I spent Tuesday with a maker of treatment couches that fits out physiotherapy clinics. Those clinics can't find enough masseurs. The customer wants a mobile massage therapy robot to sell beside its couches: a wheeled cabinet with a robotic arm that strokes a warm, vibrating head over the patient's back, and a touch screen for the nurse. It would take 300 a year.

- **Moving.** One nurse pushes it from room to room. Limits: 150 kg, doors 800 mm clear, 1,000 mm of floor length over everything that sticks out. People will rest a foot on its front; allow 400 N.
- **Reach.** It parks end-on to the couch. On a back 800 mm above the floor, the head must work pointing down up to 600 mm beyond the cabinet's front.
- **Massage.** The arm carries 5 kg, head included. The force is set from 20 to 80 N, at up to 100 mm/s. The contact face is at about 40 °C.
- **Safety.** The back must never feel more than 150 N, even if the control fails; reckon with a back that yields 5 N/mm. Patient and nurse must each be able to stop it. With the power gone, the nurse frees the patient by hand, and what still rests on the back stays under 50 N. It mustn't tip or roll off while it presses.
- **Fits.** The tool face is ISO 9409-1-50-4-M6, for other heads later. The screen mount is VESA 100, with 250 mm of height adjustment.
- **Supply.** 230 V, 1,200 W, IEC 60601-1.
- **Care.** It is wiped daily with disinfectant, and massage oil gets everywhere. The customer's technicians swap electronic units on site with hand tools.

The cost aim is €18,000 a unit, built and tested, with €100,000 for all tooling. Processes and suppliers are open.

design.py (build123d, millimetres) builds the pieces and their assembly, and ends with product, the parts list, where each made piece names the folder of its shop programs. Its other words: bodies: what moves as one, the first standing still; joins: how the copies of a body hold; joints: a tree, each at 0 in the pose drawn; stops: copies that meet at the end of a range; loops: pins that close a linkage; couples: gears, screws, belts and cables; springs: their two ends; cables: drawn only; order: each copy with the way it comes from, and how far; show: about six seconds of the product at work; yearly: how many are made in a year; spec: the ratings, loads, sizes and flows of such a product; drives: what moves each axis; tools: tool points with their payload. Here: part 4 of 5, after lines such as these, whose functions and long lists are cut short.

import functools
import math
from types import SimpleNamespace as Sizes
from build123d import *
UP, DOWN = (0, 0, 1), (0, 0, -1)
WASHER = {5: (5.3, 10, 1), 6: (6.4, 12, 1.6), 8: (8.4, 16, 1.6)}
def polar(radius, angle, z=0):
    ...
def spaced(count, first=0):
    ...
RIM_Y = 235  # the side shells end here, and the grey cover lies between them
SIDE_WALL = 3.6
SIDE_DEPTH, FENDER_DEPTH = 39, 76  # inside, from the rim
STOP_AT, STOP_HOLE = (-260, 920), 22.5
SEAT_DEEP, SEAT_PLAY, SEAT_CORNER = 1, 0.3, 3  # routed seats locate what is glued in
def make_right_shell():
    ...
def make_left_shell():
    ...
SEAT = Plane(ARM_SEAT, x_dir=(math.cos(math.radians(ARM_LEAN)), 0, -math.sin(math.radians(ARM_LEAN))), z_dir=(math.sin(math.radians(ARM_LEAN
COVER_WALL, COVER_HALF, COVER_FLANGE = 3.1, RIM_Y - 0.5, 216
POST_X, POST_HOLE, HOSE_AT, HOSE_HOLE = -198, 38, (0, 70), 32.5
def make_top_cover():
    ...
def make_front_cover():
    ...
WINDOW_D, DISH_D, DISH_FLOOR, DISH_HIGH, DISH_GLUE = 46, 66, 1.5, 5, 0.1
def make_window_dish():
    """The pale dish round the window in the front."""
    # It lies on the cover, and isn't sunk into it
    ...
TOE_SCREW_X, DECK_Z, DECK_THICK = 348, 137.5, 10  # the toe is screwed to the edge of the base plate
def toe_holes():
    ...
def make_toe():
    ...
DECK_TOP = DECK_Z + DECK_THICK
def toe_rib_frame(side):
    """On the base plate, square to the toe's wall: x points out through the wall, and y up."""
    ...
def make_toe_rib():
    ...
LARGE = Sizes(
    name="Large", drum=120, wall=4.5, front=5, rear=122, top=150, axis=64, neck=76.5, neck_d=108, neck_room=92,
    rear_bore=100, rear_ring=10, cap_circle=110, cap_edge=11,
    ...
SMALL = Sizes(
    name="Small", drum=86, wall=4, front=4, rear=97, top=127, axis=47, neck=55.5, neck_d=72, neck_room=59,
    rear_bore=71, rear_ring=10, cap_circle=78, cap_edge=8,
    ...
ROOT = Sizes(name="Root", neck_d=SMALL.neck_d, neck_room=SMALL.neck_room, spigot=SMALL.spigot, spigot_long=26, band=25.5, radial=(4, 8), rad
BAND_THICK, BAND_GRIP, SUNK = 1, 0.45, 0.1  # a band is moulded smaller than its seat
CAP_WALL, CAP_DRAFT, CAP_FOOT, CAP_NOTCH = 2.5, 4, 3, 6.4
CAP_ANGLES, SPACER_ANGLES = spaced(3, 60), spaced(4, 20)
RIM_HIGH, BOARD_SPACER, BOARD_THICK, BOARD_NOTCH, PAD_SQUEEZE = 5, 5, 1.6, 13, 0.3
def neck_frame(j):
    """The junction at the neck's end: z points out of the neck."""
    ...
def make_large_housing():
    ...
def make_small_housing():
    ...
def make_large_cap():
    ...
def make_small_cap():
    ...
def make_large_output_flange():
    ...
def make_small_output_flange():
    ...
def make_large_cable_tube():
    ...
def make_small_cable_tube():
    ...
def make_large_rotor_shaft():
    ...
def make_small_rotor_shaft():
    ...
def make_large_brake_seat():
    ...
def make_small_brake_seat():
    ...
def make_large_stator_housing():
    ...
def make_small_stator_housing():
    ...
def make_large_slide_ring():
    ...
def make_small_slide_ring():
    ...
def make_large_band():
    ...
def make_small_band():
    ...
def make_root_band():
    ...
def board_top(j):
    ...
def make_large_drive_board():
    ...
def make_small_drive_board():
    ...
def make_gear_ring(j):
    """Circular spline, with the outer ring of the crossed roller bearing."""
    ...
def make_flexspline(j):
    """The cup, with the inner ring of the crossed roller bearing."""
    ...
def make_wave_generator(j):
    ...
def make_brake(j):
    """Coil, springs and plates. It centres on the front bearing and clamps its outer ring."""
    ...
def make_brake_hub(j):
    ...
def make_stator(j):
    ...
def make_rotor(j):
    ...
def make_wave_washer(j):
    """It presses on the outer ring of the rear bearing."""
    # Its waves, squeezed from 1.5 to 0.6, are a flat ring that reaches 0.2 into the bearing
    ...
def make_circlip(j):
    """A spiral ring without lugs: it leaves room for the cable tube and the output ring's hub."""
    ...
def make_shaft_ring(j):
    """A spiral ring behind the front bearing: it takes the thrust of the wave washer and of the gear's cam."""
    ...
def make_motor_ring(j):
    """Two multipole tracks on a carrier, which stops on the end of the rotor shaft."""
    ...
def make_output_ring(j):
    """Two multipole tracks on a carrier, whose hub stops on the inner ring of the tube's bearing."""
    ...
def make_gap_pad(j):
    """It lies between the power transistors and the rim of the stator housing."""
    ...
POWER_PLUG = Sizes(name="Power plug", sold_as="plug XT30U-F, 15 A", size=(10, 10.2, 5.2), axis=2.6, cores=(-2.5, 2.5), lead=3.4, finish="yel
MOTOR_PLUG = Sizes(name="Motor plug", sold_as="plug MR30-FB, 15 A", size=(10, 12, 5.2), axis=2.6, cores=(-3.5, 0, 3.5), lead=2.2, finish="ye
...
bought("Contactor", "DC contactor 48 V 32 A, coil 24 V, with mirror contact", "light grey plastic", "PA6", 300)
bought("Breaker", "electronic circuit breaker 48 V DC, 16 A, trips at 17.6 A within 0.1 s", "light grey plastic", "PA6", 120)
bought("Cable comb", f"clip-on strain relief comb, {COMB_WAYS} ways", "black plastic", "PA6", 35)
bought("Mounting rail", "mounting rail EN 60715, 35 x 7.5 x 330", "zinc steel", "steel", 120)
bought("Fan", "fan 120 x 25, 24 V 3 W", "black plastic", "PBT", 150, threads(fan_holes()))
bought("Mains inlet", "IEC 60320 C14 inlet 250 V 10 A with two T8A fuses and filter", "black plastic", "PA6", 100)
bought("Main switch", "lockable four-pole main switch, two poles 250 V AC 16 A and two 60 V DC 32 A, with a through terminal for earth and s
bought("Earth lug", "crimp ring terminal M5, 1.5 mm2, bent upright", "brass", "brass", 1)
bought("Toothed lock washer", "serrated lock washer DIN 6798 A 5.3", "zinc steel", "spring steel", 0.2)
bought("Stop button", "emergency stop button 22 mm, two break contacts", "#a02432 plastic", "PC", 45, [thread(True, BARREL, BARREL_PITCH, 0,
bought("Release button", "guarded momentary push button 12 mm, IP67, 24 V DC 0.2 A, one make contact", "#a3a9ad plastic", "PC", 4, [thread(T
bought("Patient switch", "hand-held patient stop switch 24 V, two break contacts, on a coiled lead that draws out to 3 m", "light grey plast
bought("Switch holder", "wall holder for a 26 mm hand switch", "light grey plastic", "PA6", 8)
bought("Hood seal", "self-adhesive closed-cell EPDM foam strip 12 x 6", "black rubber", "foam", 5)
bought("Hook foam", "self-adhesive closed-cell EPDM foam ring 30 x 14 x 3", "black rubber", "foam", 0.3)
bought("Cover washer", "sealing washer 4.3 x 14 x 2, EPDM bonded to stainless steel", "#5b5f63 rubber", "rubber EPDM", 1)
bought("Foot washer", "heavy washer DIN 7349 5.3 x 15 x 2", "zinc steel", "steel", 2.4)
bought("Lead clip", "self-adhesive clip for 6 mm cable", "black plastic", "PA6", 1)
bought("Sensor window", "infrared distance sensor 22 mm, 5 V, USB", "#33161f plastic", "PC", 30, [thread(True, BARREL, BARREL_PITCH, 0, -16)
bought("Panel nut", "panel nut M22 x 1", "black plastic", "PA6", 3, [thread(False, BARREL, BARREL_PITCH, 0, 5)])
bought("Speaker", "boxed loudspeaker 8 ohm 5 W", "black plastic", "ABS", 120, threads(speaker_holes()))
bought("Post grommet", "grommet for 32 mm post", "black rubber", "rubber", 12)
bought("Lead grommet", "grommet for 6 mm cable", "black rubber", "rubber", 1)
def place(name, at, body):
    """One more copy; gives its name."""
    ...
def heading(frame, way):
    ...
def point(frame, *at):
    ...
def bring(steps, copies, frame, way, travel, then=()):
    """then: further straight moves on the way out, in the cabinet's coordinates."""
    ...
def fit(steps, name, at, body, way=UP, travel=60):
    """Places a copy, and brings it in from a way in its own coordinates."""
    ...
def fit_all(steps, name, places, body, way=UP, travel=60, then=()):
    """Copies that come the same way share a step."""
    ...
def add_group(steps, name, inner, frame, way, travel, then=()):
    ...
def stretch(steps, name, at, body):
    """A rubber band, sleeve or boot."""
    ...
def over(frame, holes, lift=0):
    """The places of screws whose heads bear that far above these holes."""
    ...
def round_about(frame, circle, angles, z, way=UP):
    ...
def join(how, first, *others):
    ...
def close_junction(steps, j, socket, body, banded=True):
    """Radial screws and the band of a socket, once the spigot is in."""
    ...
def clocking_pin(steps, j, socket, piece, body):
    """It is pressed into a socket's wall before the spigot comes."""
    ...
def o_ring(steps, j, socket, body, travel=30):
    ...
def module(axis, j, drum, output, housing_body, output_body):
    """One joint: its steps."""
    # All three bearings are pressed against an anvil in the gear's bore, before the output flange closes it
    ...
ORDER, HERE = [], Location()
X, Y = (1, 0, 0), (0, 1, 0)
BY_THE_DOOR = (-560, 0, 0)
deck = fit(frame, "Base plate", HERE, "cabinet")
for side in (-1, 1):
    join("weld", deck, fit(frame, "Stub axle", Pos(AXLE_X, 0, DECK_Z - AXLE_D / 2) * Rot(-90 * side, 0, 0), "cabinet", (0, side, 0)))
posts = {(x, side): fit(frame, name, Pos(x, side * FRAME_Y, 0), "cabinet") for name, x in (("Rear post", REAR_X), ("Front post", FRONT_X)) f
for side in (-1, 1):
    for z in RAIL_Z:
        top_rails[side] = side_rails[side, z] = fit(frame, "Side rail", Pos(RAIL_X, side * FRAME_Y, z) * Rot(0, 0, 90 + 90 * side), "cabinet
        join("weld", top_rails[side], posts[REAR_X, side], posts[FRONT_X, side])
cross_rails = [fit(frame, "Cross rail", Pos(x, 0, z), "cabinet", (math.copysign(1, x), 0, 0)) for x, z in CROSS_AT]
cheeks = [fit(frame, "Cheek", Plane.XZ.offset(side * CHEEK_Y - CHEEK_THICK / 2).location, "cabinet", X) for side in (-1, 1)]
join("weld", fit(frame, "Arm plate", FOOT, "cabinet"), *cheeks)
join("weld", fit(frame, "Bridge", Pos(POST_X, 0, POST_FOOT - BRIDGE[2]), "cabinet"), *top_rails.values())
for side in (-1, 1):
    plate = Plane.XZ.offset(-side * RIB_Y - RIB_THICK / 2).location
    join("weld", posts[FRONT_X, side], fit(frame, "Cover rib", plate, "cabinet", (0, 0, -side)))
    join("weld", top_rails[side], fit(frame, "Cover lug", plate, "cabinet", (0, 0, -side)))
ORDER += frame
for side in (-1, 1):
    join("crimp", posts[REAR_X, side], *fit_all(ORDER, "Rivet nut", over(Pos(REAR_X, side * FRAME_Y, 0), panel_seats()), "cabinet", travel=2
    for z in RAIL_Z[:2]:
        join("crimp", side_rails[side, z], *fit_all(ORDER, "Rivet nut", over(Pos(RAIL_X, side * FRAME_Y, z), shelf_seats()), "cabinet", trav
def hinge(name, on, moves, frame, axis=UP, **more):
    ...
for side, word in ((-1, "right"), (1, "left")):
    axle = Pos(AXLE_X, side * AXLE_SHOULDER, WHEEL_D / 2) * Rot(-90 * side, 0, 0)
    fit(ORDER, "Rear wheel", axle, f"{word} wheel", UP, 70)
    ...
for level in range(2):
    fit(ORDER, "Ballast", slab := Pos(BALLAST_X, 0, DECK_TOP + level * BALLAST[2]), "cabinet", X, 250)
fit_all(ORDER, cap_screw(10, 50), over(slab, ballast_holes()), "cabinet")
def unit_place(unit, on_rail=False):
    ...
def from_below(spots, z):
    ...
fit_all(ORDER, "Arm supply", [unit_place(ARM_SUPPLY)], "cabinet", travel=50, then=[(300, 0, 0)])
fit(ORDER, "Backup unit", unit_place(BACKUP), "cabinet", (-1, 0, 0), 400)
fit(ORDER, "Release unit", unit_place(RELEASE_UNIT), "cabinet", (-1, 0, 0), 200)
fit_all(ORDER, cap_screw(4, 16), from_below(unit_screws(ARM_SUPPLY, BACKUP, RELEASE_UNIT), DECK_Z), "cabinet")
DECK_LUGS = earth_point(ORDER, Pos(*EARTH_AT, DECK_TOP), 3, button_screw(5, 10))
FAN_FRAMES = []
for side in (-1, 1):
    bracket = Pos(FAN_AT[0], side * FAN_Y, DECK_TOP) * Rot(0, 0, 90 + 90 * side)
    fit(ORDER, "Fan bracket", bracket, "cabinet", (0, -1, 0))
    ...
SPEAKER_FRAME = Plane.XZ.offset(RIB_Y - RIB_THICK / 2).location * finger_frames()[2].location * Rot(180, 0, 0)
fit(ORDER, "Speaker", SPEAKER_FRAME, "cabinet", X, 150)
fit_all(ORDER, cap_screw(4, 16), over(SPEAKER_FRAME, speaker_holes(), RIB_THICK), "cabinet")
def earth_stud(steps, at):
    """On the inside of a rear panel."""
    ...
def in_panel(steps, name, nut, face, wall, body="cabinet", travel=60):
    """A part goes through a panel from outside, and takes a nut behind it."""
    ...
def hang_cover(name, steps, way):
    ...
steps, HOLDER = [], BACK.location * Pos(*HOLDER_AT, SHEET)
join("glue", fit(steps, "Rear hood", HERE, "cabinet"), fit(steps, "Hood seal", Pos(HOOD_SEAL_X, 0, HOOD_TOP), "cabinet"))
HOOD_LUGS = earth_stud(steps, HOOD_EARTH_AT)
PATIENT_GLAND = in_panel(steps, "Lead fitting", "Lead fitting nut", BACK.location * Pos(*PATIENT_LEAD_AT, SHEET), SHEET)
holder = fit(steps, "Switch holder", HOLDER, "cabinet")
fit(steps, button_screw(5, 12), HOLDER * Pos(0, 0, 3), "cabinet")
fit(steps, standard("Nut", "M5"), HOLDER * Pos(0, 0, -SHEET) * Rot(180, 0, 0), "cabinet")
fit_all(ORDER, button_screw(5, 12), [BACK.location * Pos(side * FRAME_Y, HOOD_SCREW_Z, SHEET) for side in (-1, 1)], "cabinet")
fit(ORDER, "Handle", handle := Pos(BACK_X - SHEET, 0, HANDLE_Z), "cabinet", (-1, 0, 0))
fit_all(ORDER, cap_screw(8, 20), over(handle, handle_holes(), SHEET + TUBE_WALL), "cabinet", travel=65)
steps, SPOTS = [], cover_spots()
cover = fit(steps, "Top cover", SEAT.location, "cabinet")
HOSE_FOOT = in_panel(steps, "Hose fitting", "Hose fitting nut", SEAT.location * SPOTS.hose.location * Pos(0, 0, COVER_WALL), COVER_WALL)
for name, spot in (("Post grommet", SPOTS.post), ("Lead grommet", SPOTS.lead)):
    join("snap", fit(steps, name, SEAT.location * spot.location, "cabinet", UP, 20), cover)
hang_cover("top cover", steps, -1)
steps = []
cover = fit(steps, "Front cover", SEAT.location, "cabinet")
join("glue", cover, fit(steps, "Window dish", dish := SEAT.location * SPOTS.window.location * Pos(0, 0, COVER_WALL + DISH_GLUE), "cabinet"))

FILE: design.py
WINDOW = in_panel(steps, "Sensor window", "Panel nut", dish * Pos(0, 0, DISH_FLOOR), COVER_WALL + DISH_GLUE + DISH_FLOOR)
hang_cover("front cover", steps, 1)
steps = []
toe = fit(steps, "Toe", HERE, "cabinet")
for side in (-1, 1):
    join("glue", toe, fit(steps, "Toe rib", toe_rib_frame(side).location, "cabinet", (-1, 0, 0), 200))
add_group(ORDER, "toe", steps, HERE, X, 220)
fit_all(ORDER, flat_screw(4, 12), over(HERE, toe_holes(), -0.2), "cabinet")
fit_all(ORDER, cap_screw(5, 25), from_below(toe_rib_screws(), DECK_Z), "cabinet")

# The screen's post is bolted from below while the frame is still empty; then the shelves slide in from the side
POST = Pos(POST_X, 0, 0)
steps = []
post = fit(steps, "Screen post", POST, "cabinet")
join("press", post, fit(steps, dowel(*FOOT_DOWEL), POST * Pos(BRIDGE_DOWEL_X, 0, POST_FOOT - 8), "cabinet", DOWN))
join("press", post, fit(steps, dowel(*CAP_DOWEL), POST * Pos(CAP_DOWEL_X, 0, POST_END - CAP_DOWEL[1] / 2), "cabinet"))
POST_PINS = fit_all(steps, "Post pin", [POST * Plane(polar(POST_D / 2 - POST_PIN[1], a, STOP_PIN_Z), z_dir=polar(1, a)).location for a in SWIVEL_STOPS], "cabinet")
join("press", post, *POST_PINS)
add_group(ORDER, "screen post", steps, HERE, UP, 120)
fit_all(ORDER, cap_screw(8, 30), [POST * Pos(0, 0, POST_FOOT - BRIDGE[2]) * Rot(180, 0, 0)], "cabinet", travel=90, then=[(0, -480, 0)])
for level, name, units in ((1, "Lower shelf", {"Generator": GENERATOR}), (2, "Upper shelf", {"Controller": CONTROLLER, "Computer": COMPUTER, "Shunt regulator": SHUNT, "Signal terminals": SIGNALS})):
    steps, top = [], LEVELS[level]
    tray = fit(steps, name, Pos(RAIL_X, 0, top - SHEET), "cabinet")
    for unit_name, unit in units.items():
        fit(steps, unit_name, unit_place(unit), "cabinet")
    fit_all(steps, button_screw(4, 10), from_below(unit_screws(*units.values()), top - SHEET), "cabinet")
    if level == 1:
        rail, ends = fit(steps, "Mounting rail", Pos(DIN_X, 0, top), "cabinet"), [(DIN_X, side * DIN_SCREW_Y) for side in (-1, 1)]
        fit_all(steps, button_screw(5, 10), [Pos(x, y, top + 1) for x, y in ends], "cabinet")
        fit_all(steps, standard("Nut", "M5"), from_below(ends, top - SHEET), "cabinet")
        for unit_name, unit in (("Terminal block", TERMINALS), ("Control supply", LOW_SUPPLY), ("Safety relay", RELAY), ("Contactor", CONTACTOR), ("Contactor", SECOND_CONTACTOR), ("Breaker", BREAKER)):
            join("snap", fit(steps, unit_name, unit_place(unit, True), "cabinet"), rail)
    add_group(ORDER, name.lower(), steps, HERE, UP, 15, [(0, -480, 0)])
    for side in (-1, 1):
        fit_all(ORDER, button_screw(5, 12), [Pos(x, side * FRAME_Y, top) for x in SHELF_SCREW_X], "cabinet", travel=30, then=[(0, side * 120, 0)])
    join("clamp", tray, *fit_all(ORDER, "Cable comb", [Pos(LIP_X, 0, top - SHEET + SHELF_LIP)], "cabinet", travel=20, then=[BY_THE_DOOR]))

# The arm, from the base outward. Its made-up leads are drawn through each joint before it is closed; only their plugs have steps
POSE = {"base": 0, "shoulder": -25, "elbow": 67, "wrist 1": -89, "wrist 2": -90, "wrist 3": 105}
BASE = FOOT * Pos(0, 0, BASE_HIGH)
DRUM_1 = BASE * Rot(0, 0, 90 + POSE["base"])
OUT_2 = DRUM_1 * neck_frame(LARGE)
DRUM_2 = OUT_2 * Rot(0, 0, 180 + POSE["shoulder"])
DRUM_3 = DRUM_2 * Pos(UPPER_ARM, 0, 0) * Rot(0, 0, 180)
OUT_3 = DRUM_3 * Rot(0, 0, 180 + POSE["elbow"])
DRUM_4 = OUT_3 * Pos(FOREARM, 0, -ELBOW_DROP) * Rot(0, 180, 0) * Pos(0, 0, -SMALL.axis)
OUT_4 = DRUM_4 * Rot(0, 0, POSE["wrist 1"])
DRUM_5 = OUT_4 * neck_frame(SMALL).inverse()
OUT_5 = DRUM_5 * Rot(0, 0, POSE["wrist 2"])
DRUM_6 = OUT_5 * neck_frame(SMALL).inverse()
OUT_6 = DRUM_6 * Rot(0, 0, POSE["wrist 3"])
HEAD = OUT_6 * Pos(0, 0, -TOOL_LONG) * Rot(180, 0, 0)
UPPER, FORE = DRUM_2 * neck_frame(LARGE), OUT_3 * ELBOW_MOUTH  # the two tubes
MODULES = [module("base", LARGE, DRUM_1, BASE, "shoulder", "cabinet"), module("shoulder", LARGE, DRUM_2, OUT_2, "upper arm", "shoulder"),
           module("elbow", LARGE, DRUM_3, OUT_3, "upper arm", "forearm"), module("wrist 1", SMALL, DRUM_4, OUT_4, "forearm", "wrist 1 link"),
           module("wrist 2", SMALL, DRUM_5, OUT_5, "wrist 1 link", "wrist 2 link"), module("wrist 3", SMALL, DRUM_6, OUT_6, "wrist 2 link", "tool")]
J1, J2, J3, J4, J5, J6 = MODULES


def socket_piece(steps, name, j, socket, body, travel, *more):
    """A link gets its clocking pins, goes onto a spigot, and gives its name."""
    inner = []
    piece = fit(inner, name, socket, body)
    for kind, mouth in ((j, socket), *more):
        clocking_pin(inner, kind, mouth, piece, body)
    add_group(steps, name.lower(), inner, socket, DOWN, travel)
    return piece


base = socket_piece(J1.steps, "Arm base", LARGE, BASE, "cabinet", 30)
close_junction(J1.steps, LARGE, BASE, "cabinet", banded=False)
join("press", base, *fit_all(J1.steps, dowel(*FOOT_DOWEL), round_about(FOOT, FOOT_CIRCLE, FOOT_DOWEL_ANGLES, -8), "cabinet", DOWN, 30))
add_group(ORDER, "base joint", J1.steps, BASE, UP, 120)
fit_all(ORDER, cap_screw(8, 30), round_about(FOOT, FOOT_CIRCLE, FOOT_ANGLES, FOOT_THICK), "cabinet", travel=220)
stretch(ORDER, "Collar", BASE, "cabinet")
add_group(ORDER, "shoulder joint", J2.steps, OUT_2, UP, 40)
close_junction(ORDER, LARGE, OUT_2, "shoulder")


def link(name, tube, first, second, body):
    """A tube with its O-rings goes into the first socket; gives its name."""
    steps = []
    piece = fit(steps, name, first, body)
    for j, socket in zip(tube.ends, (first, second)):
        o_ring(steps, j, socket, body, 40)
    add_group(ORDER, name.lower(), steps, first, UP, 40)
    close_junction(ORDER, tube.ends[0], first, body)
    return piece


link("Upper tube", UPPER_TUBE, UPPER, socket := DRUM_3 * neck_frame(LARGE), "upper arm")
add_group(ORDER, "elbow joint", J3.steps, socket, DOWN, 40)
close_junction(ORDER, LARGE, socket, "upper arm")
elbow = socket_piece(ORDER, "Elbow", LARGE, OUT_3, "forearm", 40, (ROOT, FORE))
close_junction(ORDER, LARGE, OUT_3, "forearm")
join("glue", elbow, link("Forearm tube", FORE_TUBE, FORE, socket := DRUM_4 * neck_frame(SMALL), "forearm"))
for joint, socket in ((J4, socket), (J5, OUT_4), (J6, OUT_5)):
    add_group(ORDER, f"{joint.axis} joint", joint.steps, socket, DOWN, 30)
    close_junction(ORDER, SMALL, socket, joint.body)
tool = socket_piece(ORDER, "Tool flange", SMALL, OUT_6, "tool", 30)
close_junction(ORDER, SMALL, OUT_6, "tool")
for joint in MODULES:
    joint.ports = {name: socket for name, socket in ports(joint.j).items() if name != ("central power" if joint is J3 else "wrists")}
    for socket in joint.ports.values():
        fit_all(ORDER, socket.kind.name, [joint.drum * Pos(0, 0, board_top(joint.j)) * socket.mouth], joint.body, (-1, 0, 0), socket.kind.size[0] / 2, [heading(joint.drum, (0, 0, 30))])
    fit(ORDER, f"{joint.j.name} cap", rim := joint.drum * Pos(0, 0, joint.j.rear), joint.body, UP, 40)
    fit_all(ORDER, cap_screw(3, 8), round_about(rim, joint.j.cap_circle, CAP_ANGLES, CAP_FOOT), joint.body, travel=40)


# The head; its screws and studs in metal go in with thread locker against the vibration
def plug_in(steps, kind, frame, way):
    """Into a socket whose mouth is the frame's origin, from a way in the frame; gives the lead's end."""
    mouth = frame * Plane((0, 0, 0), x_dir=-Vector(way), z_dir=X).location
    fit(steps, kind.name, mouth * Pos(0, 0, -kind.axis), "tool", (-1, 0, 0), kind.size[0])
    return mouth * Pos(-kind.size[0], 0, 0)


join("press", tool, fit(ORDER, dowel(TOOL_DOWEL, 16), HEAD * Pos(TOOL_CIRCLE / 2, 0, -10), "tool"))
fit(ORDER, "Sensor cover", HEAD, "tool", UP, 70)
fit_all(ORDER, flat_screw(3, 10), over(HEAD, shroud_holes(), -SUNK), "tool", travel=25)
steps = []  # the sensor is plugged in while it is held off the flange, on the slack of its leads
fit(steps, "Force sensor", HEAD, "tool")
SENSOR_PLUGS = [plug_in(steps, kind, HEAD * Pos(0, y, SENSOR_MOUTH), DOWN) for kind, y in SENSOR_PORTS]
add_group(ORDER, "force sensor", steps, HEAD, UP, 60)
fit_all(ORDER, cap_screw(6, 20), round_about(HEAD, TOOL_CIRCLE, TOOL_ANGLES, SENSOR_GRIP), "tool")
steps = []
shell = fit(steps, "Head shell", HEAD, "tool")
join("glue", fit(steps, "Horn insert", horn_tip := HEAD * Pos(horn_holes()[0].at), "tool", DOWN, 20), shell)
fit(steps, "Head carrier", HEAD, "tool", UP, 70)
fit_all(steps, flat_screw(3, 12), over(HEAD, head_shell_holes()[:3], -SUNK), "tool", travel=25)
fit(steps, "Hose gland", GLAND := horn_tip * Rot(0, 0, GLAND_TURN), "tool", DOWN, 20)
button = in_panel(steps, "Release button", "Thin nut", HEAD * RELEASE_SEAT, RELEASE_WALL, "tool", 20)
RELEASE_PLUG = plug_in(steps, PAIR_PLUG, button * Pos(0, RELEASE_BOX[1] / 2, -RELEASE_THREAD - RELEASE_BOX[2] / 2), Y)
add_group(ORDER, "head shell", steps, HEAD, UP, 200)
fit_all(ORDER, cap_screw(5, 16), round_about(HEAD, SENSOR_CIRCLE, SENSOR_ANGLES, CARRIER_TOP), "tool")
steps, face_back, head_deck = [], HEAD * Pos(0, 0, FACE_BACK), HEAD * HEAD_DECK  # the applicator is built, set and plugged in outside the shell
face = fit(steps, "Therapy face", HEAD, "tool")
join("glue", fit(steps, "Heater", face_back, "tool", DOWN), face)
fit(steps, "Vibration motor", face_back, "tool", DOWN)
fit_all(steps, cap_screw(3, 8), round_about(face_back, SHAKER_CIRCLE, spaced(2, 90), -SHAKER_FLANGE[1], DOWN), "tool")
fit(steps, seal := standard("O-ring", "{}x{}".format(*FACE_SEAL)), HEAD * Pos(0, 0, sum(FACE_GROOVE) / 2), "tool", DOWN, 20)
PIECES[seal]["material"] = "rubber FKM"
fit(steps, "Head nose", HEAD, "tool", DOWN)
fit_all(steps, cap_screw(3, 10), round_about(face_back, FACE_CIRCLE, HEAD_ANGLES, -NOSE_LEDGE, DOWN), "tool")
fit_all(steps, "Rubber mount", round_about(HEAD, FACE_CIRCLE, MOUNT_ANGLES, MOUNT_BACK), "tool", DOWN)
fit_all(steps, spacer(4, MOUNT_BACK - PLATE_FRONT), round_about(HEAD, FACE_CIRCLE, MOUNT_ANGLES, MOUNT_BACK, DOWN), "tool")
fit(steps, "Head plate", HEAD, "tool", DOWN)
fit_all(steps, cap_screw(4, 16), round_about(HEAD, FACE_CIRCLE, MOUNT_ANGLES, PLATE_BACK, DOWN), "tool")
fit(steps, "Overload switch", HEAD, "tool", DOWN)
fit(steps, "Thin nut", HEAD * Pos(0, 0, PLATE_BACK) * Rot(180, 0, 0), "tool")
fit_all(steps, spacer(3, HEAD_SPACER), round_about(head_deck, HEAD_BOARD_CIRCLE, HEAD_BOARD_ANGLES, -HEAD_SPACER), "tool")
fit(steps, "Head board", head_deck, "tool")
fit_all(steps, cap_screw(3, 6), round_about(head_deck, HEAD_BOARD_CIRCLE, HEAD_BOARD_ANGLES, BOARD_THICK), "tool")
for socket in HEAD_PORTS.values():
    fit(steps, socket.kind.name, head_deck * Pos(0, 0, BOARD_THICK) * socket.mouth, "tool", (-1, 0, 0), 20)
OVERLOAD_PLUG = plug_in(steps, BUS_PLUG, HEAD * Pos(0, 0, OVERLOAD_BACK), DOWN)
add_group(ORDER, "applicator", steps, HEAD, UP, 60)

fit_all(ORDER, flat_screw(3, 10), over(HEAD, head_shell_holes()[3:], -SUNK), "tool", travel=25)
stretch(ORDER, "Head sleeve", HEAD, "tool")

# Hose clips: along the tube, and the hose's angle round it
UPPER_CLIPS = [UPPER * Pos(0, 0, 120) * Rot(0, 0, 180)]
FORE_CLIPS = [FORE * Pos(0, 0, z) * Rot(0, 0, -8) for z in (41, 172)]
for name, tube, held, clips, body in (("Upper hose clip", UPPER_TUBE, "Upper tube-1", UPPER_CLIPS, "upper arm"), ("Forearm hose clip", FORE_TUBE, "Forearm tube-1", FORE_CLIPS, "forearm")):
    for clip in clips:
        join("clamp", held, *[fit(ORDER, name, clip * Rot(turn, 0, 0), body, Y) for turn in (0, 180)])
        fit_all(ORDER, cap_screw(3, 16), [at for turn in (0, 180) for at in over(clip * Rot(turn, 0, 0), clip_holes(tube)[:2])], body, travel=30)
HOSE_TURN, HOSE_SAG = 56, 24  # behind the last clip the hose swings out past the cap of wrist 1, and steps down to the thin one
HOSE_CUT = BEND_RADIUS * HOSE_D * math.tan(math.radians(HOSE_TURN / 2))
HOSE_CORNER = FORE_CLIPS[-1] * Pos(hose_offset(FORE_TUBE), 0, CLIP_WIDE / 2 + HOSE_CUT)
fit(ORDER, "Hose reducer", REDUCER := HOSE_CORNER * Rot(0, 0, HOSE_SAG) * Rot(0, HOSE_TURN, 0) * Pos(0, 0, HOSE_CUT + REDUCER_GRIP), "forearm", UP, 30)

# The screen and its arm
SWIVEL, LIFT, PAN, TILT = 266, 15, -78, 11
KNUCKLE = POST * Pos(0, 0, KNUCKLE_Z) * Rot(0, 0, SWIVEL)
HEAD_LINK = KNUCKLE * Pos(KNUCKLE_REACH + LINK_LONG * math.cos(math.radians(LIFT)), 0, LINK_LONG * math.sin(math.radians(LIFT)))
LINKS = [KNUCKLE * Pos(KNUCKLE_REACH, 0, way * PIVOT_GAP / 2) * Rot(0, -LIFT, 0) for way in (1, -1)]
CHANNELS = [LINKS[0], LINKS[1] * Pos(LINK_LONG, 0, 0) * Rot(0, 180, 0)]  # the lower link is turned end for end
HOOKS = [at * Pos(SPRING_AT, 0, 0) for at in CHANNELS]
SPRING_SPAN = (HOOKS[1].position - HOOKS[0].position).length
SPRING = Plane(HOOKS[0].position, z_dir=HOOKS[1].position - HOOKS[0].position, x_dir=Vector(heading(KNUCKLE, Y)).cross(HOOKS[1].position - HOOKS[0].position)).location
PAN_BLOCK = HEAD_LINK * Pos(HEAD_LINK_REACH, 0, HEAD_LINK_BAR[0] - WASHER[8][2] - PAN_HALF) * Rot(0, 0, PAN)
TILT_AXIS = PAN_BLOCK * Pos(TILT_X, 0, 0) * Rot(0, -TILT, 0)
YOKE = TILT_AXIS * Plane((YOKE_WEB + LINK_SHEET, 0, 0), x_dir=(0, -1, 0), z_dir=(-1, 0, 0)).location
SCREEN_FRAME = YOKE * Pos(0, 0, -SHEET - SCREEN_WALL - TRAY_DEEP)


def pivot(steps, frame, body):
    """The bolt and lock nut of a friction pivot along y."""
    fit(steps, button_screw(6, 45), frame * Pos(0, -LINK_HALF, 0) * Rot(90, 0, 0), body, travel=50)
    fit(steps, standard("Lock nut", "M6"), frame * Pos(0, LINK_HALF, 0) * Rot(-90, 0, 0), body, travel=20)


def friction_washers(steps, frame, body, name=standard("Friction washer", "M6"), way=UP, travel=10):
    return fit_all(steps, name, [frame * Pos(0, side * TONGUE / 2, 0) * Rot(-90 * side, 0, 0) for side in (-1, 1)], body, way, travel)


steps = []
knuckle = fit(steps, "Swivel knuckle", KNUCKLE, "swivel")
SWIVEL_BUSHES = fit_all(steps, "Swivel bush", [KNUCKLE * Pos(0, 0, -TONGUE_HALF) * Rot(180, 0, 0), KNUCKLE * Pos(0, 0, BOSS_TOP)], "swivel", travel=20)
join("press", knuckle, *SWIVEL_BUSHES)
join("press", knuckle, SWIVEL_PIN := fit(steps, "Knuckle pin", KNUCKLE * Pos(STOP_PIN_X, 0, KNUCKLE_PIN[1] - KNUCKLE_PIN[0] - TONGUE_HALF), "swivel", DOWN))
LINK_WASHERS = []
for at, link_at, hook, body in zip(LINKS, CHANNELS, HOOKS, ("upper link", "lower link")):
    LINK_WASHERS += friction_washers(steps, at, body)
    fit(steps, "Screen link", link_at, body)
    pivot(steps, at, body)
    if body == "upper link":
        bring(steps, [BALANCE := place("Balance spring", SPRING, body)], at, DOWN, 60)
    pin = fit(steps, "Spring pin", seat := hook * Pos(0, -LINK_HALF, 0) * Rot(90, 0, 0), body, travel=50)
    join("snap", fit(steps, standard("E-clip", E_CLIP[0]), seat * Pos(0, 0, -2 * LINK_HALF - 0.5 - E_CLIP[2]), body, (-1, 0, 0), 15), pin)
LEAD_CLIPS = [LINKS[1] * Pos(x, 0, -LINK_WEB - LINK_SHEET) * Rot(180, 0, 0) for x in LEAD_CLIPS_AT]
join("glue", "Screen link-2", *fit_all(steps, "Lead clip", LEAD_CLIPS, "lower link", travel=20))
fit(steps, "Head link", HEAD_LINK, "screen head", X)
for at, body in zip(LINKS, ("upper link", "lower link")):
    end = at * Pos(LINK_LONG, 0, 0)
    friction_washers(steps, end, body, way=X, travel=60)
    pivot(steps, end, body)
PAN_WASHER = fit(steps, standard("Friction washer", "M8"), PAN_BLOCK * Pos(0, 0, PAN_HALF), "pan", DOWN)
fit(steps, "Pan block", PAN_BLOCK, "pan", DOWN)
fit(steps, standard("Friction washer", "M8"), pan_top := PAN_BLOCK * Pos(0, 0, PAN_HALF + WASHER[8][2] + HEAD_LINK_BAR[1] - HEAD_LINK_BAR[0]), "pan")
fit(steps, button_screw(8, 70), pan_top * Pos(0, 0, WASHER[8][2]), "pan", travel=80)
fit(steps, standard("Lock nut", "M8"), PAN_BLOCK * Pos(0, 0, -PAN_HALF) * Rot(180, 0, 0), "pan", travel=20)
add_group(ORDER, "screen arm", steps, HERE, UP, 90)
fit(ORDER, "Post cap", cap_seat := POST * Pos(0, 0, KNUCKLE_Z + BOSS_TOP + BUSH_FLANGE[1]), "cabinet")
fit(ORDER, cap_screw(8, 35), cap_seat * Pos(0, 0, POST_CAP[1] - 9), "cabinet")
steps, mount = [], []
fit(steps, "Bezel", SCREEN_FRAME, "screen")
for x, y, deep in SCREEN_SCREWS:
    fit(steps, spacer(3, deep), SCREEN_FRAME * Pos(x, y, 0), "screen")
fit(steps, "Touch panel", SCREEN_FRAME, "screen")
fit(back := [], "Screen back", SCREEN_FRAME, "screen")
SCREEN_GLAND = in_panel(back, "Lead fitting", "Lead fitting nut", SCREEN_FRAME * Pos(*SCREEN_LEAD[:2], TRAY_LOW + SCREEN_WALL), SCREEN_WALL, "screen")
add_group(steps, "screen back", back, SCREEN_FRAME, UP, 60)
fit_all(steps, cap_screw(3, 8), [SCREEN_FRAME * Pos(x, y, deep + SCREEN_WALL) for x, y, deep in SCREEN_SCREWS], "screen")
join("weld", fit(mount, "Mounting plate", YOKE * Pos(0, 0, -SHEET), "screen"), fit(mount, "Tilt yoke", YOKE, "screen"))  # spot welded
add_group(steps, "screen mount", mount, YOKE, UP, 30)
fit_all(steps, button_screw(4, 12), over(SCREEN_FRAME, panel_holes(), SCREEN_WALL + SHEET), "screen")
TILT_WASHERS = friction_washers(ORDER, TILT_AXIS, "screen", "Tilt washer")
add_group(ORDER, "screen", steps, TILT_AXIS, X, 60)
pivot(ORDER, TILT_AXIS, "screen")

# The side shells come near the end, and are hooked on from outside
STOP_FRAMES = []
for side, name in ((-1, "Right shell"), (1, "Left shell")):
    steps, panel = [], Plane((0, side * RIM_Y, 0), x_dir=(-side, 0, 0), z_dir=(0, side, 0)).location
    shell = fit(steps, name, panel, "cabinet")
    for x, z in hook_spots():
        join("glue", shell, block := fit(steps, "Shell block", shoulder := panel * Pos(-side * x, z, SIDE_DEPTH + SEAT_DEEP - BLOCK_LONG), "cabinet", DOWN))
        join("glue", block, stretch(steps, "Hook foam", shoulder, "cabinet"))
    join("glue", shell, fit(steps, "Shell foot", panel * Pos(-side * SHELL_FOOT_AT[0], DECK_TOP, SIDE_DEPTH + SEAT_DEEP), "cabinet", DOWN))
    STOP_FRAMES.append(in_panel(steps, "Stop button", "Panel nut", panel * Pos(-side * STOP_AT[0], STOP_AT[1], SIDE_DEPTH + SIDE_WALL), SIDE_WALL))
    add_group(ORDER, name.lower(), steps, HERE, UP, HOOK_DROP, [(0, side * 120, 0)])
fit_all(ORDER, "Foot washer", from_below(shell_foot_screws(), DECK_Z), "cabinet")
fit_all(ORDER, button_screw(5, 25), from_below(shell_foot_screws(), DECK_Z - FOOT_WASHER[2]), "cabinet")

# The rear door
steps, DOOR = [], BACK.location
fit(steps, "Rear door", DOOR, "cabinet")
fit(steps, "Mains inlet", INLET := DOOR * Pos(*INLET_AT, SHEET), "cabinet")
fit(steps, "Main switch", MAIN_SWITCH := DOOR * Pos(*ISOLATOR_AT, SHEET), "cabinet", UP, 80)
seats = [INLET * Pos(a * INLET_SCREWS / 2, 0, 0) for a in (-1, 1)] + [MAIN_SWITCH * Pos(a * ISOLATOR_SCREWS / 2, b * ISOLATOR_SCREWS / 2, 0) for a in (-1, 1) for b in (-1, 1)]
fit_all(steps, cap_screw(3, 10), [seat * Pos(0, 0, 3) for seat in seats], "cabinet")
fit_all(steps, standard("Nut", "M3"), [seat * Pos(0, 0, -SHEET) * Rot(180, 0, 0) for seat in seats], "cabinet", travel=80)
DOOR_LUGS = earth_stud(steps, DOOR_EARTH_AT)
add_group(ORDER, "rear door", steps, DOOR, UP, 80)
fit_all(ORDER, button_screw(5, 12), [DOOR * Pos(side * FRAME_Y, z, SHEET) for side in (-1, 1) for z in DOOR_SCREW_Z], "cabinet")
join("rests", fit(ORDER, "Patient switch", PATIENT_SWITCH := HOLDER * Pos(0, HOLDER_WIDE / 2, HOLDER_OUT) * Rot(-90, 0, 0), "cabinet", UP, 90), holder)

# ---------------------------------------------------------------- joints and drives

# Each joint has its own full range; the controller keeps the links off each other, off the cabinet and within the hose's slack
TRAVEL, ZERO = 175, {"wrist 1": -90, "wrist 3": 90}
DRIVES, COUPLES = [], []
for joint in MODULES:
    turns_housing = joint in (J1, J2)
    on, moves = (joint.output_body, joint.body) if turns_housing else (joint.body, joint.output_body)
    angle, rotor = POSE[joint.axis] - ZERO.get(joint.axis, 0), f"{joint.axis} rotor"
    hinge(joint.axis, on, moves, joint.drum, range=[-TRAVEL - angle, TRAVEL - angle])
    hinge(rotor, joint.body, rotor, joint.drum)
    COUPLES.append({"follows": rotor, "drive": joint.axis, "ratio": joint.j.ratio if turns_housing else -joint.j.ratio, "between": [joint.gear[2], joint.gear[1]], "unit": True})
    DRIVES.append({"joint": joint.axis, "by": [joint.stator, joint.rotor], "rated": joint.j.rated, "peak": joint.j.peak, "speed": joint.j.speed, "brake": True})


def corner_stop(ahead, above, web):
    """The angle at which a web meets the corner of a block."""
    return math.degrees(math.asin(web / math.hypot(ahead, above)) - math.atan2(above, ahead))


PIN_CLEAR = math.degrees(math.asin(STOP_PIN / STOP_PIN_X))
TILT_STOP = corner_stop(PAN_HALF, TILT_NOSE, YOKE_WEB)
SWIVEL_RANGE = [round(SWIVEL_STOPS[0] + PIN_CLEAR - SWIVEL, 1), round(SWIVEL_STOPS[1] - PIN_CLEAR - SWIVEL, 1)]
LIFT_RANGE, TILT_RANGE = [angle - LIFT for angle in LIFT_STOPS], [round(-TILT_STOP - TILT, 1), round(TILT_STOP - TILT, 1)]
PAN_RANGE = [-15, 169]
# The lock nuts are set so that the pivots slip at 7 N m (lift; the spring leaves 1.5 N m to hold) and 5 N m (tilt; the screen's weight asks 1 N m)
hinge("screen swivel", "cabinet", "swivel", KNUCKLE, range=SWIVEL_RANGE, holds_by=[SWIVEL_BUSHES[0], "Screen post-1"])
hinge("screen lift", "swivel", "upper link", LINKS[0], (0, -1, 0), range=LIFT_RANGE, holds_by=[LINK_WASHERS[0], knuckle], after={"screen swivel": -85, "screen pan": -PAN})
hinge("lower link", "swivel", "lower link", LINKS[1], (0, -1, 0))
hinge("screen head", "upper link", "screen head", LINKS[0] * Pos(LINK_LONG, 0, 0), (0, -1, 0))
hinge("screen pan", "screen head", "pan", PAN_BLOCK, range=PAN_RANGE, holds_by=[PAN_WASHER, "Head link-1"])
hinge("screen tilt", "pan", "screen", TILT_AXIS, (0, -1, 0), range=TILT_RANGE, holds_by=[TILT_WASHERS[0], "Pan block-1"], after={"screen lift": 12})
SPRINGS = [{"copy": BALANCE, "from": ["upper link", point(SPRING, 0, 0, -SPRING_PIN / 2)], "to": ["lower link", point(SPRING, 0, 0, SPRING_SPAN + SPRING_PIN / 2)]}]
LOOPS = [{"between": ["lower link", "screen head"], "at": point(LINKS[1], LINK_LONG, 0, 0), "axis": heading(KNUCKLE, (0, -1, 0))}]
STOPS = [{"joint": "screen swivel", "at": at, "between": [SWIVEL_PIN, pin]} for at, pin in zip(SWIVEL_RANGE, POST_PINS)]
STOPS += [{"joint": "screen lift", "at": at, "between": [copy, knuckle]} for at, copy in zip(LIFT_RANGE, ("Screen link-1", "Screen link-2"))]
STOPS += [{"joint": "screen tilt", "at": at, "between": ["Tilt yoke-1", "Pan block-1"]} for at in TILT_RANGE]

# ---------------------------------------------------------------- cables

CABLES = []
RED, BLACK, PALE, EARTH = "red rubber", "black rubber", "grey rubber", "#8fb020 rubber"


def spot(frame, *at):
    return (frame * Pos(*at)).position


def on(body, frame, *corners):
    return [(body, spot(frame, *corner)) for corner in corners]


def rounded(corners, radius):
    """The points and directions of a way through corners (body, point), bent to a radius at each."""
    ways = [(b[1] - a[1]).normalized() for a, b in zip(corners, corners[1:])]
    through = [(*corners[0], ways[0])]
    for (body, at), before, after in zip(corners[1:], ways, ways[1:]):
        half = math.radians(before.get_angle(after)) / 2
        cut, bulge = radius * math.tan(half), radius / math.cos(half) - radius
        if cut > 0.05 * radius:
            through.append((body, at - before * cut, before))
        through.append((body, at + (after - before).normalized() * bulge if bulge > 1e-6 else at, (before + after).normalized()))
        if cut > 0.05 * radius:
            through.append((body, at + after * cut, after))
    through.append((*corners[-1], ways[-1]))
    return through[:1] + [b for a, b in zip(through, through[1:]) if (b[1] - a[1]).length > 0.2]


def cable(d, finish, through):
    CABLES.append({"d": d, "finish": finish, "through": [[body, [round(v, 2) for v in at], [round(v, 4) for v in way]] for body, at, way in through]})


def lead(d, finish, corners):
    cable(d, finish, rounded(corners, BEND_RADIUS * d))


# In the cabinet, each lead rises from its socket to a lane of its own, and changes level in the shaft behind the shelves
# The ties that bundle them and hold them to the combs are left out
LANES, LANE_STEP = [345, 596, 818], 4
SHAFT_WAYS = [COMB_PITCH * (k - (COMB_WAYS - 1) / 2) for k in range(COMB_WAYS)]
MAINS, POWER, SIGNAL = 7, 6.5, 4


def socket_of(unit, name):
    """A socket's level, and its mouth."""
    return unit.level, spot(unit_place(unit, unit.at[0] == DIN_X), *unit.sockets[name], unit.size[2] + SOCKET[2])


def lane(level):
    LANES[level] += LANE_STEP
    return LANES[level]


def way_between(start, end):
    """Corners from above one (level, point) to above another."""
    (low, a), (high, b) = start, end
    first = lane(low)
    if low == high:
        return [(a.X, a.Y, first), (b.X, b.Y, first)]
    second, y = lane(high), min((y for y in SHAFT_WAYS if abs(y - b.Y) > 45 or b.X > SHAFT_X + 45), key=lambda y: abs(y - (a.Y + b.Y) / 2))
    SHAFT_WAYS.remove(y)
    return [(a.X, a.Y, first), (SHAFT_X, y, first), (SHAFT_X, y, second), (b.X, b.Y, second)]


def wire(d, finish, start, level, *tail):
    """From a socket to a level, where it follows the corners of its tail."""
    lead(d, finish, on("cabinet", HERE, start[1], *way_between(start, (level, Vector(tail[0]))), *tail[len(tail) > 1:]))


def under(frame, deep, run):
    """The last two corners of a lead that enters a part from behind, along its axis."""
    return [spot(frame, 0, 0, -deep - run), spot(frame, 0, 0, -deep)]


def patch(d, finish, first, socket, second, other):
    level, mouth = socket_of(second, other)
    wire(d, finish, socket_of(first, socket), level, mouth)


def feed(d, finish, unit, socket, level, tail):
    wire(d, finish, socket_of(unit, socket), level, tail[0], *tail)


EARTH_STUD, HOOD_BOND, DOOR_BOND, DOOR_STUD, HOOD_STUD = (spot(lug, LUG_REACH, 0, LUG_HIGH) for lug in DECK_LUGS + DOOR_LUGS + HOOD_LUGS)
POLES = [MAIN_SWITCH * Pos(a * ISOLATOR[0] / 4, b * ISOLATOR[0] / 4, 0) for a, b in ((-1, -1), (-1, 1), (1, -1), (1, 1))]
lead(MAINS, BLACK, on("cabinet", HERE, *under(INLET, 40, ISOLATOR[1] - 12)[::-1], *under(POLES[0], ISOLATOR[1], 28)))
feed(MAINS, BLACK, TERMINALS, "inlet", 0, under(POLES[1], ISOLATOR[1], 35))
for pole, across, run in zip(POLES[2:], (-3, 3), (55, 35)):  # from the battery, and back
    level, mouth = socket_of(BACKUP, "isolator")
    tail = under(pole, ISOLATOR[1], run)
    wire(5, RED, (level, mouth + (0, across, 0)), 0, tail[0], *tail)
for socket, unit in (("arm", ARM_SUPPLY), ("generator", GENERATOR)):
    patch(MAINS, BLACK, TERMINALS, socket, unit, "mains")
wire(3, EARTH, socket_of(TERMINALS, "earth"), 0, EARTH_STUD)
lead(3, EARTH, on("cabinet", HERE, DOOR_BOND, DOOR_BOND + (0, 0, 70), DOOR_STUD + (60, 0, 0), DOOR_STUD))
wire(3, EARTH, (0, HOOD_BOND), 2, HOOD_STUD + (80, 0, 0), HOOD_STUD + (80, 0, 0), HOOD_STUD)
patch(POWER, RED, ARM_SUPPLY, "out", BACKUP, "feed")
patch(5, RED, BACKUP, "control", LOW_SUPPLY, "feed")
patch(SIGNAL, PALE, BACKUP, "status", CONTROLLER, "backup")
patch(3, PALE, RELEASE_UNIT, "status", CONTROLLER, "release")
for finish, unit, socket, terminal in ((RED, RELEASE_UNIT, "out", "release"), (PALE, RELAY, "safe", "safe"), (PALE, CONTROLLER, "bus", "bus"), (BLACK, SHUNT, "minus", "minus")):
    patch(3, finish, unit, socket, SIGNALS, terminal)
patch(POWER, RED, BACKUP, "arm", BREAKER, "feed")
patch(POWER, RED, BREAKER, "out", CONTACTOR, "feed")
patch(POWER, RED, CONTACTOR, "out", SECOND_CONTACTOR, "feed")
patch(POWER, RED, SECOND_CONTACTOR, "out", SHUNT, "feed")
for socket, unit in (("relay", RELAY), ("controller", CONTROLLER), ("computer", COMPUTER)):
    patch(SIGNAL, BLACK, LOW_SUPPLY, socket, unit, "power")
for socket, fan in zip(("fan", "other_fan"), FAN_FRAMES):
    plug = (fan * Pos(0, 0, FAN[1] / 2)).position + Vector(0, 0, FAN[0] / 2)
    wire(3, BLACK, socket_of(LOW_SUPPLY, socket), 0, plug + (0, -math.copysign(60, plug.Y), 0), plug + (0, 0, 20), plug)
patch(SIGNAL, PALE, RELAY, "enable", GENERATOR, "enable")
patch(SIGNAL, PALE, RELAY, "reset", CONTROLLER, "reset")
for socket, unit in (("first", CONTACTOR), ("second", SECOND_CONTACTOR)):
    patch(SIGNAL, PALE, RELAY, socket, unit, "coil")
    patch(3, PALE, RELAY, f"{socket}_mirror", unit, "mirror")
for socket, button in zip(("stop", "other_stop"), STOP_FRAMES):
    feed(5, PALE, RELAY, socket, 2, under(button, STOP_LONG, 65))
start, foot = socket_of(RELAY, "patient"), spot(PATIENT_SWITCH, 0, 0, 25 - SWITCH_LONG)
inside, outside = spot(PATIENT_GLAND, 0, 0, -75), spot(PATIENT_GLAND, 0, 0, LEAD_GLAND.high + 20)
lead(LEAD_GLAND.bore, PALE, on("cabinet", HERE, start[1], *way_between(start, (2, inside)), inside, outside, outside - (0, 0, 400), (foot.X, foot.Y, outside.Z - 400), foot))
patch(5, PALE, CONTROLLER, "link", COMPUTER, "link")
patch(SIGNAL, PALE, CONTROLLER, "generator", GENERATOR, "bus")
feed(SIGNAL, BLACK, COMPUTER, "window", 2, under(WINDOW, WINDOW_LONG, 150))
feed(3, BLACK, COMPUTER, "speaker", 2, [spot(SPEAKER_FRAME, -10 - SPEAKER[0] - run, 0, SPEAKER[1] * 0.8) for run in (25, 0)])

# The screen's lead has a slack bow at the post, lies in two clips, and loops under the pan block into a gland.
# Over all four joints, the bow's 325 span 284 at most, and the loop's 340 span 230
GROMMET, start = SEAT.location * SPOTS.lead.location, socket_of(COMPUTER, "screen")
bow = on("cabinet", GROMMET, (0, 0, 28)) + on("cabinet", POST, (-100, -14, 1130), (-100, -56, 1200))
run = on("lower link", LEAD_CLIPS[0], (-28, 0, LEAD_CLIP_RISE)) + on("lower link", LEAD_CLIPS[1], (28, 0, LEAD_CLIP_RISE))
loop = on("screen head", HEAD_LINK, (25, 0, -36), (HEAD_LINK_REACH - 20, 12, -36)) + on("pan", PAN_BLOCK, (10, 48, -38), (-30, 40, -66), (-30, 0, -90))
lead(LEAD_GLAND.bore, BLACK, on("cabinet", HERE, start[1], *way_between(start, (2, spot(GROMMET, 0, 0, -150)))) + bow + run + loop
     + on("screen", SCREEN_GLAND, (0, 0, LEAD_GLAND.high + 20), (0, 0, PANEL[2] - PANEL_SUNK - TRAY_LOW - SCREEN_WALL)))

# In the arm, plus, minus and the bus lie side by side, from board to board; the plugs of each lead pass the bore of its cable tube
HEAVY, LIGHT = (Sizes(d=(power.lead, power.lead, bus.lead), row=(-power.lead - 0.05, 0, (power.lead + bus.lead) / 2 + 0.05)) for power, bus in ((POWER_PLUG, BUS_PLUG), (WRIST_PLUG, WRIST_BUS_PLUG)))


def over_board(joint, name, core):
    """From the back of a plug to its bend; gives these corners, and where the core rises."""
    socket, top = joint.ports[name], joint.drum * Pos(0, 0, board_top(joint.j))
    across, high = socket.kind.cores[core], socket.kind.axis
    return on(joint.body, top * socket.mouth, (-socket.kind.size[0], across, high)) + on(joint.body, top * socket.foot, (0, across, high)), spot(socket.foot, 0, across, 0)


def chain_port(joint, core, where):
    name = f"{where} {'bus' if core == 2 else 'power'}"
    return over_board(joint, name if name in joint.ports else "wrists", core % 2)


def twisted(frame, y, start, end, turn, body):
    return [(body, spot(frame, polar(y, 90 + turn * k / 5, start + (end - start) * k / 5))) for k in range(6)]


def through_tube(joint, core, y):
    """From the central plug down the cable tube, where the leads twist with the joint."""
    j, (corners, rise), across = joint.j, chain_port(joint, core, "central"), Plane(joint.drum).to_local_coords(spot(joint.output, 1, 0, 0))
    first, last = joint.ports["central bus"].heading + 30, 90 + math.degrees(math.atan2(across.Y, across.X))
    turn, top, start = (last - first + 180) % 360 - 180, j.shaft_end - 12, rise.rotate(Axis.Z, -first)
    for k in range(6):
        at = (start + (Vector(y, 0) - start) * k / 5).rotate(Axis.Z, first + turn * k / 5)
        corners += on((joint.body, joint.output_body)[k > 2], joint.drum, (at.X, at.Y, top + (j.gear_face - top) * k / 5))
    return corners


def through_neck(joint, core, y):
    """From the outer plug down past the motor, into the neck."""
    j, (corners, rise) = joint.j, chain_port(joint, core, "outer")
    return corners + on(joint.body, joint.drum, (rise.X, rise.Y, j.rear - 6), (j.lane, y, j.axis + 2 * (j.seat / 2 + 6 - j.lane) + 10), (j.seat / 2 + 6, y, j.axis))


for core, finish in enumerate((RED, BLACK, PALE)):
    (thick, heavy), (thin, light) = ((size.d[core], size.row[core]) for size in (HEAVY, LIGHT))
    start, entry = socket_of(SHUNT, "arm") if core < 2 else socket_of(SIGNALS, "arm"), spot(FOOT, 0, heavy, 0)
    z, mouth = lane(2), start[1] + (heavy * (core < 2), 0, 0)
    corner = entry - SEAT.z_dir * ((entry.Z - z) / SEAT.z_dir.Z)
    lead(thick, finish, on("cabinet", HERE, mouth, (mouth.X, mouth.Y, z), corner - (60, 0, 0), corner) + through_tube(J1, core, heavy)[::-1])
    lead(thick, finish, through_neck(J1, core, heavy) + through_tube(J2, core, heavy)[::-1])
    lead(thick, finish, through_neck(J2, core, heavy) + twisted(UPPER, heavy, 20, UPPER_TUBE.long - 20, 180, J2.body) + through_neck(J3, core, heavy)[::-1])
    lead(thin, finish, through_tube(J3, core, light) + on(J4.body, OUT_3, (0, light, -ELBOW_DROP)) + through_neck(J4, core, light)[::-1])
    for inner, outer in ((J4, J5), (J5, J6)):
        lead(thin, finish, through_tube(inner, core, light) + through_neck(outer, core, light)[::-1])
    # The sensor's leads make one spare turn in the tool flange: 130 of slack, to plug it in
    end, r = SENSOR_PLUGS[core // 2] * Pos(0, (*WRIST_PLUG.cores, 0)[core], 0), 21 + light
    turn = [polar(r, -45 * k, -32 + k) for k in range(9)]
    back = Plane(HEAD).to_local_coords(end.position)
    lead(thin, finish, through_tube(J6, core, light) + on("tool", HEAD, (0, -light, turn[0].Z), *turn, (back.X, back.Y, turn[-1].Z), back))

# The leads of motor and brake leave by the slot in the stator housing, and rise beside it
for joint in MODULES:
    j = joint.j
    for name, r, z, finishes in (("motor", j.stator / 2 - 2, j.stack[0] - j.winding / 2, (RED, BLACK, PALE)), ("brake", j.stator / 2, j.seat_rear + j.brake_long - 4, (RED,))):
        for core, finish in enumerate(finishes):
            corners, rise = over_board(joint, name, core)
            lead(joint.ports[name].kind.lead, finish, corners + on(joint.body, joint.drum, rise + (0, 0, z), rise.normalized() * r + (0, 0, z)))

# The hose: a loop from the cover, round the shoulder, a second loop behind the elbow; a thinner end loops to the head
HOSE_WRAP = 106
hose = on("cabinet", HOSE_FOOT, (0, 0, HOSE_FITTING.floor), (0, 0, 96)) + on("cabinet", HERE, (118, 170, 1126))
hose += on("shoulder", DRUM_2, *[polar(HOSE_WRAP, angle, z) for angle, z in ((202, 140), (140, 146), (79, 144))])
hose += on("upper arm", UPPER_CLIPS[0], (hose_offset(UPPER_TUBE), 0, -58), (hose_offset(UPPER_TUBE), 0, 100)) + on("upper arm", HERE, (224, 135, 1436))
hose += on("forearm", HERE, (244, -41, 1400)) + on("forearm", FORE_CLIPS[0], (hose_offset(FORE_TUBE), 0, -70)) + on("forearm", HOSE_CORNER, (0, 0, 0)) + on("forearm", REDUCER, (0, 0, 0))
tail = on("forearm", REDUCER, (0, 0, -REDUCER_GRIP), (0, 0, 150)) + on("wrist 1 link", HERE, (846, -130, 1462))
tail += on("tool", GLAND, (GLAND_REACH + 45, 0, -GLAND_RISE), (GLAND_REACH - REDUCER_GRIP, 0, -GLAND_RISE))
thick, thin = rounded(hose, BEND_RADIUS * HOSE_D), rounded(tail, BEND_RADIUS * HOSE_END_D)
cable(HOSE_D, "#4b4a4e rubber", thick)
cable(HOSE_END_D, "#eceaea rubber", thin)


def through_hose(d, finish, unit, socket, inside):
    """From a socket in the cabinet to the corners in the head."""
    # The three leads in the hose are drawn on its middle line
    start = socket_of(unit, socket)
    first = rounded(on("cabinet", HERE, start[1], *way_between(start, (2, spot(HOSE_FOOT, 0, 0, -130)))) + on("cabinet", HOSE_FOOT, (0, 0, -80)) + hose[:1], BEND_RADIUS * d)
    last = rounded(tail[-1:] + on("tool", GLAND, (0, 0, -GLAND_RISE), (0, 0, 20)) + inside, BEND_RADIUS * d)
    cable(d, finish, first + thick[1:] + thin[1:] + last[2:])


def into_head_board(name, across=0):
    """The corner over the board's rim, and the plug's back."""
    socket, top = HEAD_PORTS[name], HEAD * HEAD_DECK * Pos(0, 0, BOARD_THICK + HEAD_PORTS[name].kind.axis)
    return on("tool", top * socket.foot, (0, across, 0)) + on("tool", top * socket.mouth, (-socket.kind.size[0], across, 0))


# Therapy and overload lead each lie in a service loop, with 200 and 130 to spare: the applicator comes 100 out of the shell, and is unplugged there
low = CARRIER_TOP + 3.5

through_hose(THERAPY_PLUG.lead, PALE, GENERATOR, "head", on("tool", HEAD, (49, 0, low), *[polar(LOOP_AT + 1, a, low) for a in range(29, 286, 32)]) + into_head_board("therapy"))
spiral = [polar(24 - k * 0.7, -52.5 - 45 * k, low) for k in range(6)] + [polar(27, 15, low), polar(19, -30, low)]
through_hose(BUS_PLUG.lead, "yellow rubber", RELAY, "overload", on("tool", HEAD, (50, -9, low), *spiral, (0, 0, low)) + on("tool", OVERLOAD_PLUG, (0, 0, 0)))
through_hose(PAIR_PLUG.lead, RED, RELEASE_UNIT, "button", on("tool", HEAD, (48, -3, 37), *[polar(41, a, 47) for a in (-15, -40, -65, -90)]) + on("tool", RELEASE_PLUG, (-8, 0, 0), (0, 0, 0)))
# The leads of motor and heater (with its thermistor) cross the mounts in slack bows, and pass the plate with their plugs on
low = FACE_BACK - SHAKER_LONG + 7
for name, finishes, row, bow in (("motor", (RED, BLACK), Vector(UP), [polar(SHAKER_D / 2, 60, low), polar(25, 60, low), polar(24, 105, low)]),
                                 ("heater", (RED, BLACK, PALE, PALE), Vector(X), [polar(24, 325, FACE_BACK - 1.5), polar(22, 325, low + 10), polar(23, 285, low + 4)])):
    for core, finish in enumerate(finishes):
        across, side = CORE_PITCH * (core - (len(finishes) - 1) / 2), polar(1, LEAD_WAYS[name] + 90)
        corners = [bow[0] + row * across] + [at + (side + UP) * across for at in bow[1:] + [polar(LEAD_WAY_AT, LEAD_WAYS[name], low - 2)]]
        cable(CORE_D, finish, rounded(on("tool", HEAD, *corners) + into_head_board(name, across), BEND_RADIUS * HEAD_PORTS[name].kind.lead))

SESSION = [((0, 15, 22, -57, 0, 0), 1.2), ((0, 26, 24, -44, 0, 0), 1.4), ((-31, 25, 24, -49, -21, -24), 1), ((-28, 32, 11, -55, -20, 25), 0.6),
           ((9, 36, 7, -51, 6, -25), 1.2), ((10, 29, 20, -45, 7, 25), 0.6), ((11, 20, 18, -57, 8, 0), 0.6)]
SHOW = [{"move": {**dict(zip(POSE, angles)), "screen swivel": -60, "screen pan": 140}, "seconds": seconds} for angles, seconds in SESSION]


def copies(name, piece):
    return [at * piece for at in PLACES[name]]


if __name__ == "__main__":
    assembly = Compound(children=[
        *copies("Right shell", make_right_shell()),  # Right shell
        *copies("Left shell", make_left_shell()),  # Left shell
        *copies("Top cover", make_top_cover()),  # Top cover
        *copies("Front cover", make_front_cover()),  # Front cover
        *copies("Window dish", make_window_dish()),  # Window dish
        *copies("Toe", make_toe()),  # Toe
        *copies("Toe rib", make_toe_rib()),  # Toe rib
        *copies("Shell block", make_shell_block()),  # Shell block
        *copies("Shell foot", make_shell_foot()),  # Shell foot
        *copies("Rear door", make_rear_door()),  # Rear door
        *copies("Rear hood", make_rear_hood()),  # Rear hood
        *copies("Handle", make_handle()),  # Handle
        *copies("Base plate", make_base_plate()),  # Base plate
        *copies("Rear post", make_rear_post()),  # Rear post
        *copies("Front post", make_front_post()),  # Front post
        *copies("Side rail", make_side_rail()),  # Side rail
        *copies("Cross rail", make_cross_rail()),  # Cross rail
        *copies("Arm plate", make_arm_plate()),  # Arm plate
        *copies("Cheek", make_cheek()),  # Cheek
        *copies("Bridge", make_bridge()),  # Bridge
        *copies("Cover rib", make_cover_rib()),  # Cover rib
        *copies("Cover lug", make_cover_lug()),  # Cover lug
        *copies("Stub axle", make_stub_axle()),  # Stub axle
        *copies("Ballast", make_ballast()),  # Ballast
        *copies("Lower shelf", make_lower_shelf()),  # Lower shelf
        *copies("Upper shelf", make_upper_shelf()),  # Upper shelf
        *copies("Fan bracket", make_fan_bracket()),  # Fan bracket
        *copies("Large housing", make_large_housing()),  # Large housing
        *copies("Large cap", make_large_cap()),  # Large cap
        *copies("Large output flange", make_large_output_flange()),  # Large output flange
        *copies("Large cable tube", make_large_cable_tube()),  # Large cable tube
        *copies("Large rotor shaft", make_large_rotor_shaft()),  # Large rotor shaft
        *copies("Large brake seat", make_large_brake_seat()),  # Large brake seat
        *copies("Large stator housing", make_large_stator_housing()),  # Large stator housing
        *copies("Large slide ring", make_large_slide_ring()),  # Large slide ring
        *copies("Large band", make_large_band()),  # Large band
        *copies("Large drive board", make_large_drive_board()),  # Large drive board
        *copies("Small housing", make_small_housing()),  # Small housing
        *copies("Small cap", make_small_cap()),  # Small cap
        *copies("Small output flange", make_small_output_flange()),  # Small output flange
        *copies("Small cable tube", make_small_cable_tube()),  # Small cable tube
        *copies("Small rotor shaft", make_small_rotor_shaft()),  # Small rotor shaft
        *copies("Small brake seat", make_small_brake_seat()),  # Small brake seat
        *copies("Small stator housing", make_small_stator_housing()),  # Small stator housing
        *copies("Small slide ring", make_small_slide_ring()),  # Small slide ring
        *copies("Small band", make_small_band()),  # Small band
        *copies("Small drive board", make_small_drive_board()),  # Small drive board
        *copies("Root band", make_root_band()),  # Root band
        *copies("Arm base", make_arm_base()),  # Arm base
        *copies("Collar", make_collar()),  # Collar
        *copies("Elbow", make_elbow()),  # Elbow
        *copies("Upper tube", make_upper_tube()),  # Upper tube
        *copies("Forearm tube", make_forearm_tube()),  # Forearm tube
        *copies("Tool flange", make_tool_flange()),  # Tool flange
        *copies("Upper hose clip", make_upper_hose_clip()),  # Upper hose clip
        *copies("Forearm hose clip", make_forearm_hose_clip()),  # Forearm hose clip
        *copies("Sensor cover", make_sensor_cover()),  # Sensor cover
        *copies("Head shell", make_head_shell()),  # Head shell
        *copies("Head carrier", make_head_carrier()),  # Head carrier
        *copies("Head plate", make_head_plate()),  # Head plate
        *copies("Head sleeve", make_head_sleeve()),  # Head sleeve
        *copies("Head nose", make_head_nose()),  # Head nose
        *copies("Therapy face", make_therapy_face()),  # Therapy face
        *copies("Head board", make_head_board()),  # Head board
        *copies("Screen post", make_screen_post()),  # Screen post
        *copies("Swivel knuckle", make_swivel_knuckle()),  # Swivel knuckle
        *copies("Pan block", make_pan_block()),  # Pan block
        *copies("Head link", make_head_link()),  # Head link
        *copies("Screen link", make_screen_link()),  # Screen link
        *copies("Post cap", make_post_cap()),  # Post cap
        *copies("Tilt yoke", make_tilt_yoke()),  # Tilt yoke
        *copies("Mounting plate", make_mounting_plate()),  # Mounting plate
        *copies("Screen back", make_screen_back()),  # Screen back
        *copies("Bezel", make_bezel()),  # Bezel
        *copies("Large circular spline", make_gear_ring(LARGE)),  # Large circular spline
        *copies("Large flexspline", make_flexspline(LARGE)),  # Large flexspline
        *copies("Large wave generator", make_wave_generator(LARGE)),  # Large wave generator
        *copies("Large stator", make_stator(LARGE)),  # Large stator
        *copies("Large rotor", make_rotor(LARGE)),  # Large rotor
        *copies("Large brake", make_brake(LARGE)),  # Large brake
        *copies("Large brake hub", make_brake_hub(LARGE)),  # Large brake hub
        *copies("Large wave washer", make_wave_washer(LARGE)),  # Large wave washer
        *copies("Large circlip", make_circlip(LARGE)),  # Large circlip
        *copies("Large shaft ring", make_shaft_ring(LARGE)),  # Large shaft ring
        *copies("Large gap pad", make_gap_pad(LARGE)),  # Large gap pad
        *copies("Large motor encoder ring", make_motor_ring(LARGE)),  # Large motor encoder ring
        *copies("Large output encoder ring", make_output_ring(LARGE)),  # Large output encoder ring
        *copies("Small circular spline", make_gear_ring(SMALL)),  # Small circular spline
        *copies("Small flexspline", make_flexspline(SMALL)),  # Small flexspline
        *copies("Small wave generator", make_wave_generator(SMALL)),  # Small wave generator
        *copies("Small stator", make_stator(SMALL)),  # Small stator
        *copies("Small rotor", make_rotor(SMALL)),  # Small rotor
        *copies("Small brake", make_brake(SMALL)),  # Small brake
        *copies("Small brake hub", make_brake_hub(SMALL)),  # Small brake hub
        *copies("Small wave washer", make_wave_washer(SMALL)),  # Small wave washer
        *copies("Small circlip", make_circlip(SMALL)),  # Small circlip
        *copies("Small shaft ring", make_shaft_ring(SMALL)),  # Small shaft ring
        *copies("Small gap pad", make_gap_pad(SMALL)),  # Small gap pad
        *copies("Small motor encoder ring", make_motor_ring(SMALL)),  # Small motor encoder ring
        *copies("Small output encoder ring", make_output_ring(SMALL)),  # Small output encoder ring
        *copies("Power plug", make_plug(POWER_PLUG)),  # Power plug
        *copies("Motor plug", make_plug(MOTOR_PLUG)),  # Motor plug
        *copies("Wrist power plug", make_plug(WRIST_PLUG)),  # Wrist power plug
        *copies("Wrist motor plug", make_plug(WRIST_MOTOR_PLUG)),  # Wrist motor plug
        *copies("Bus plug", make_plug(BUS_PLUG)),  # Bus plug
        *copies("Therapy plug", make_plug(THERAPY_PLUG)),  # Therapy plug
        *copies("Pair plug", make_plug(PAIR_PLUG)),  # Pair plug
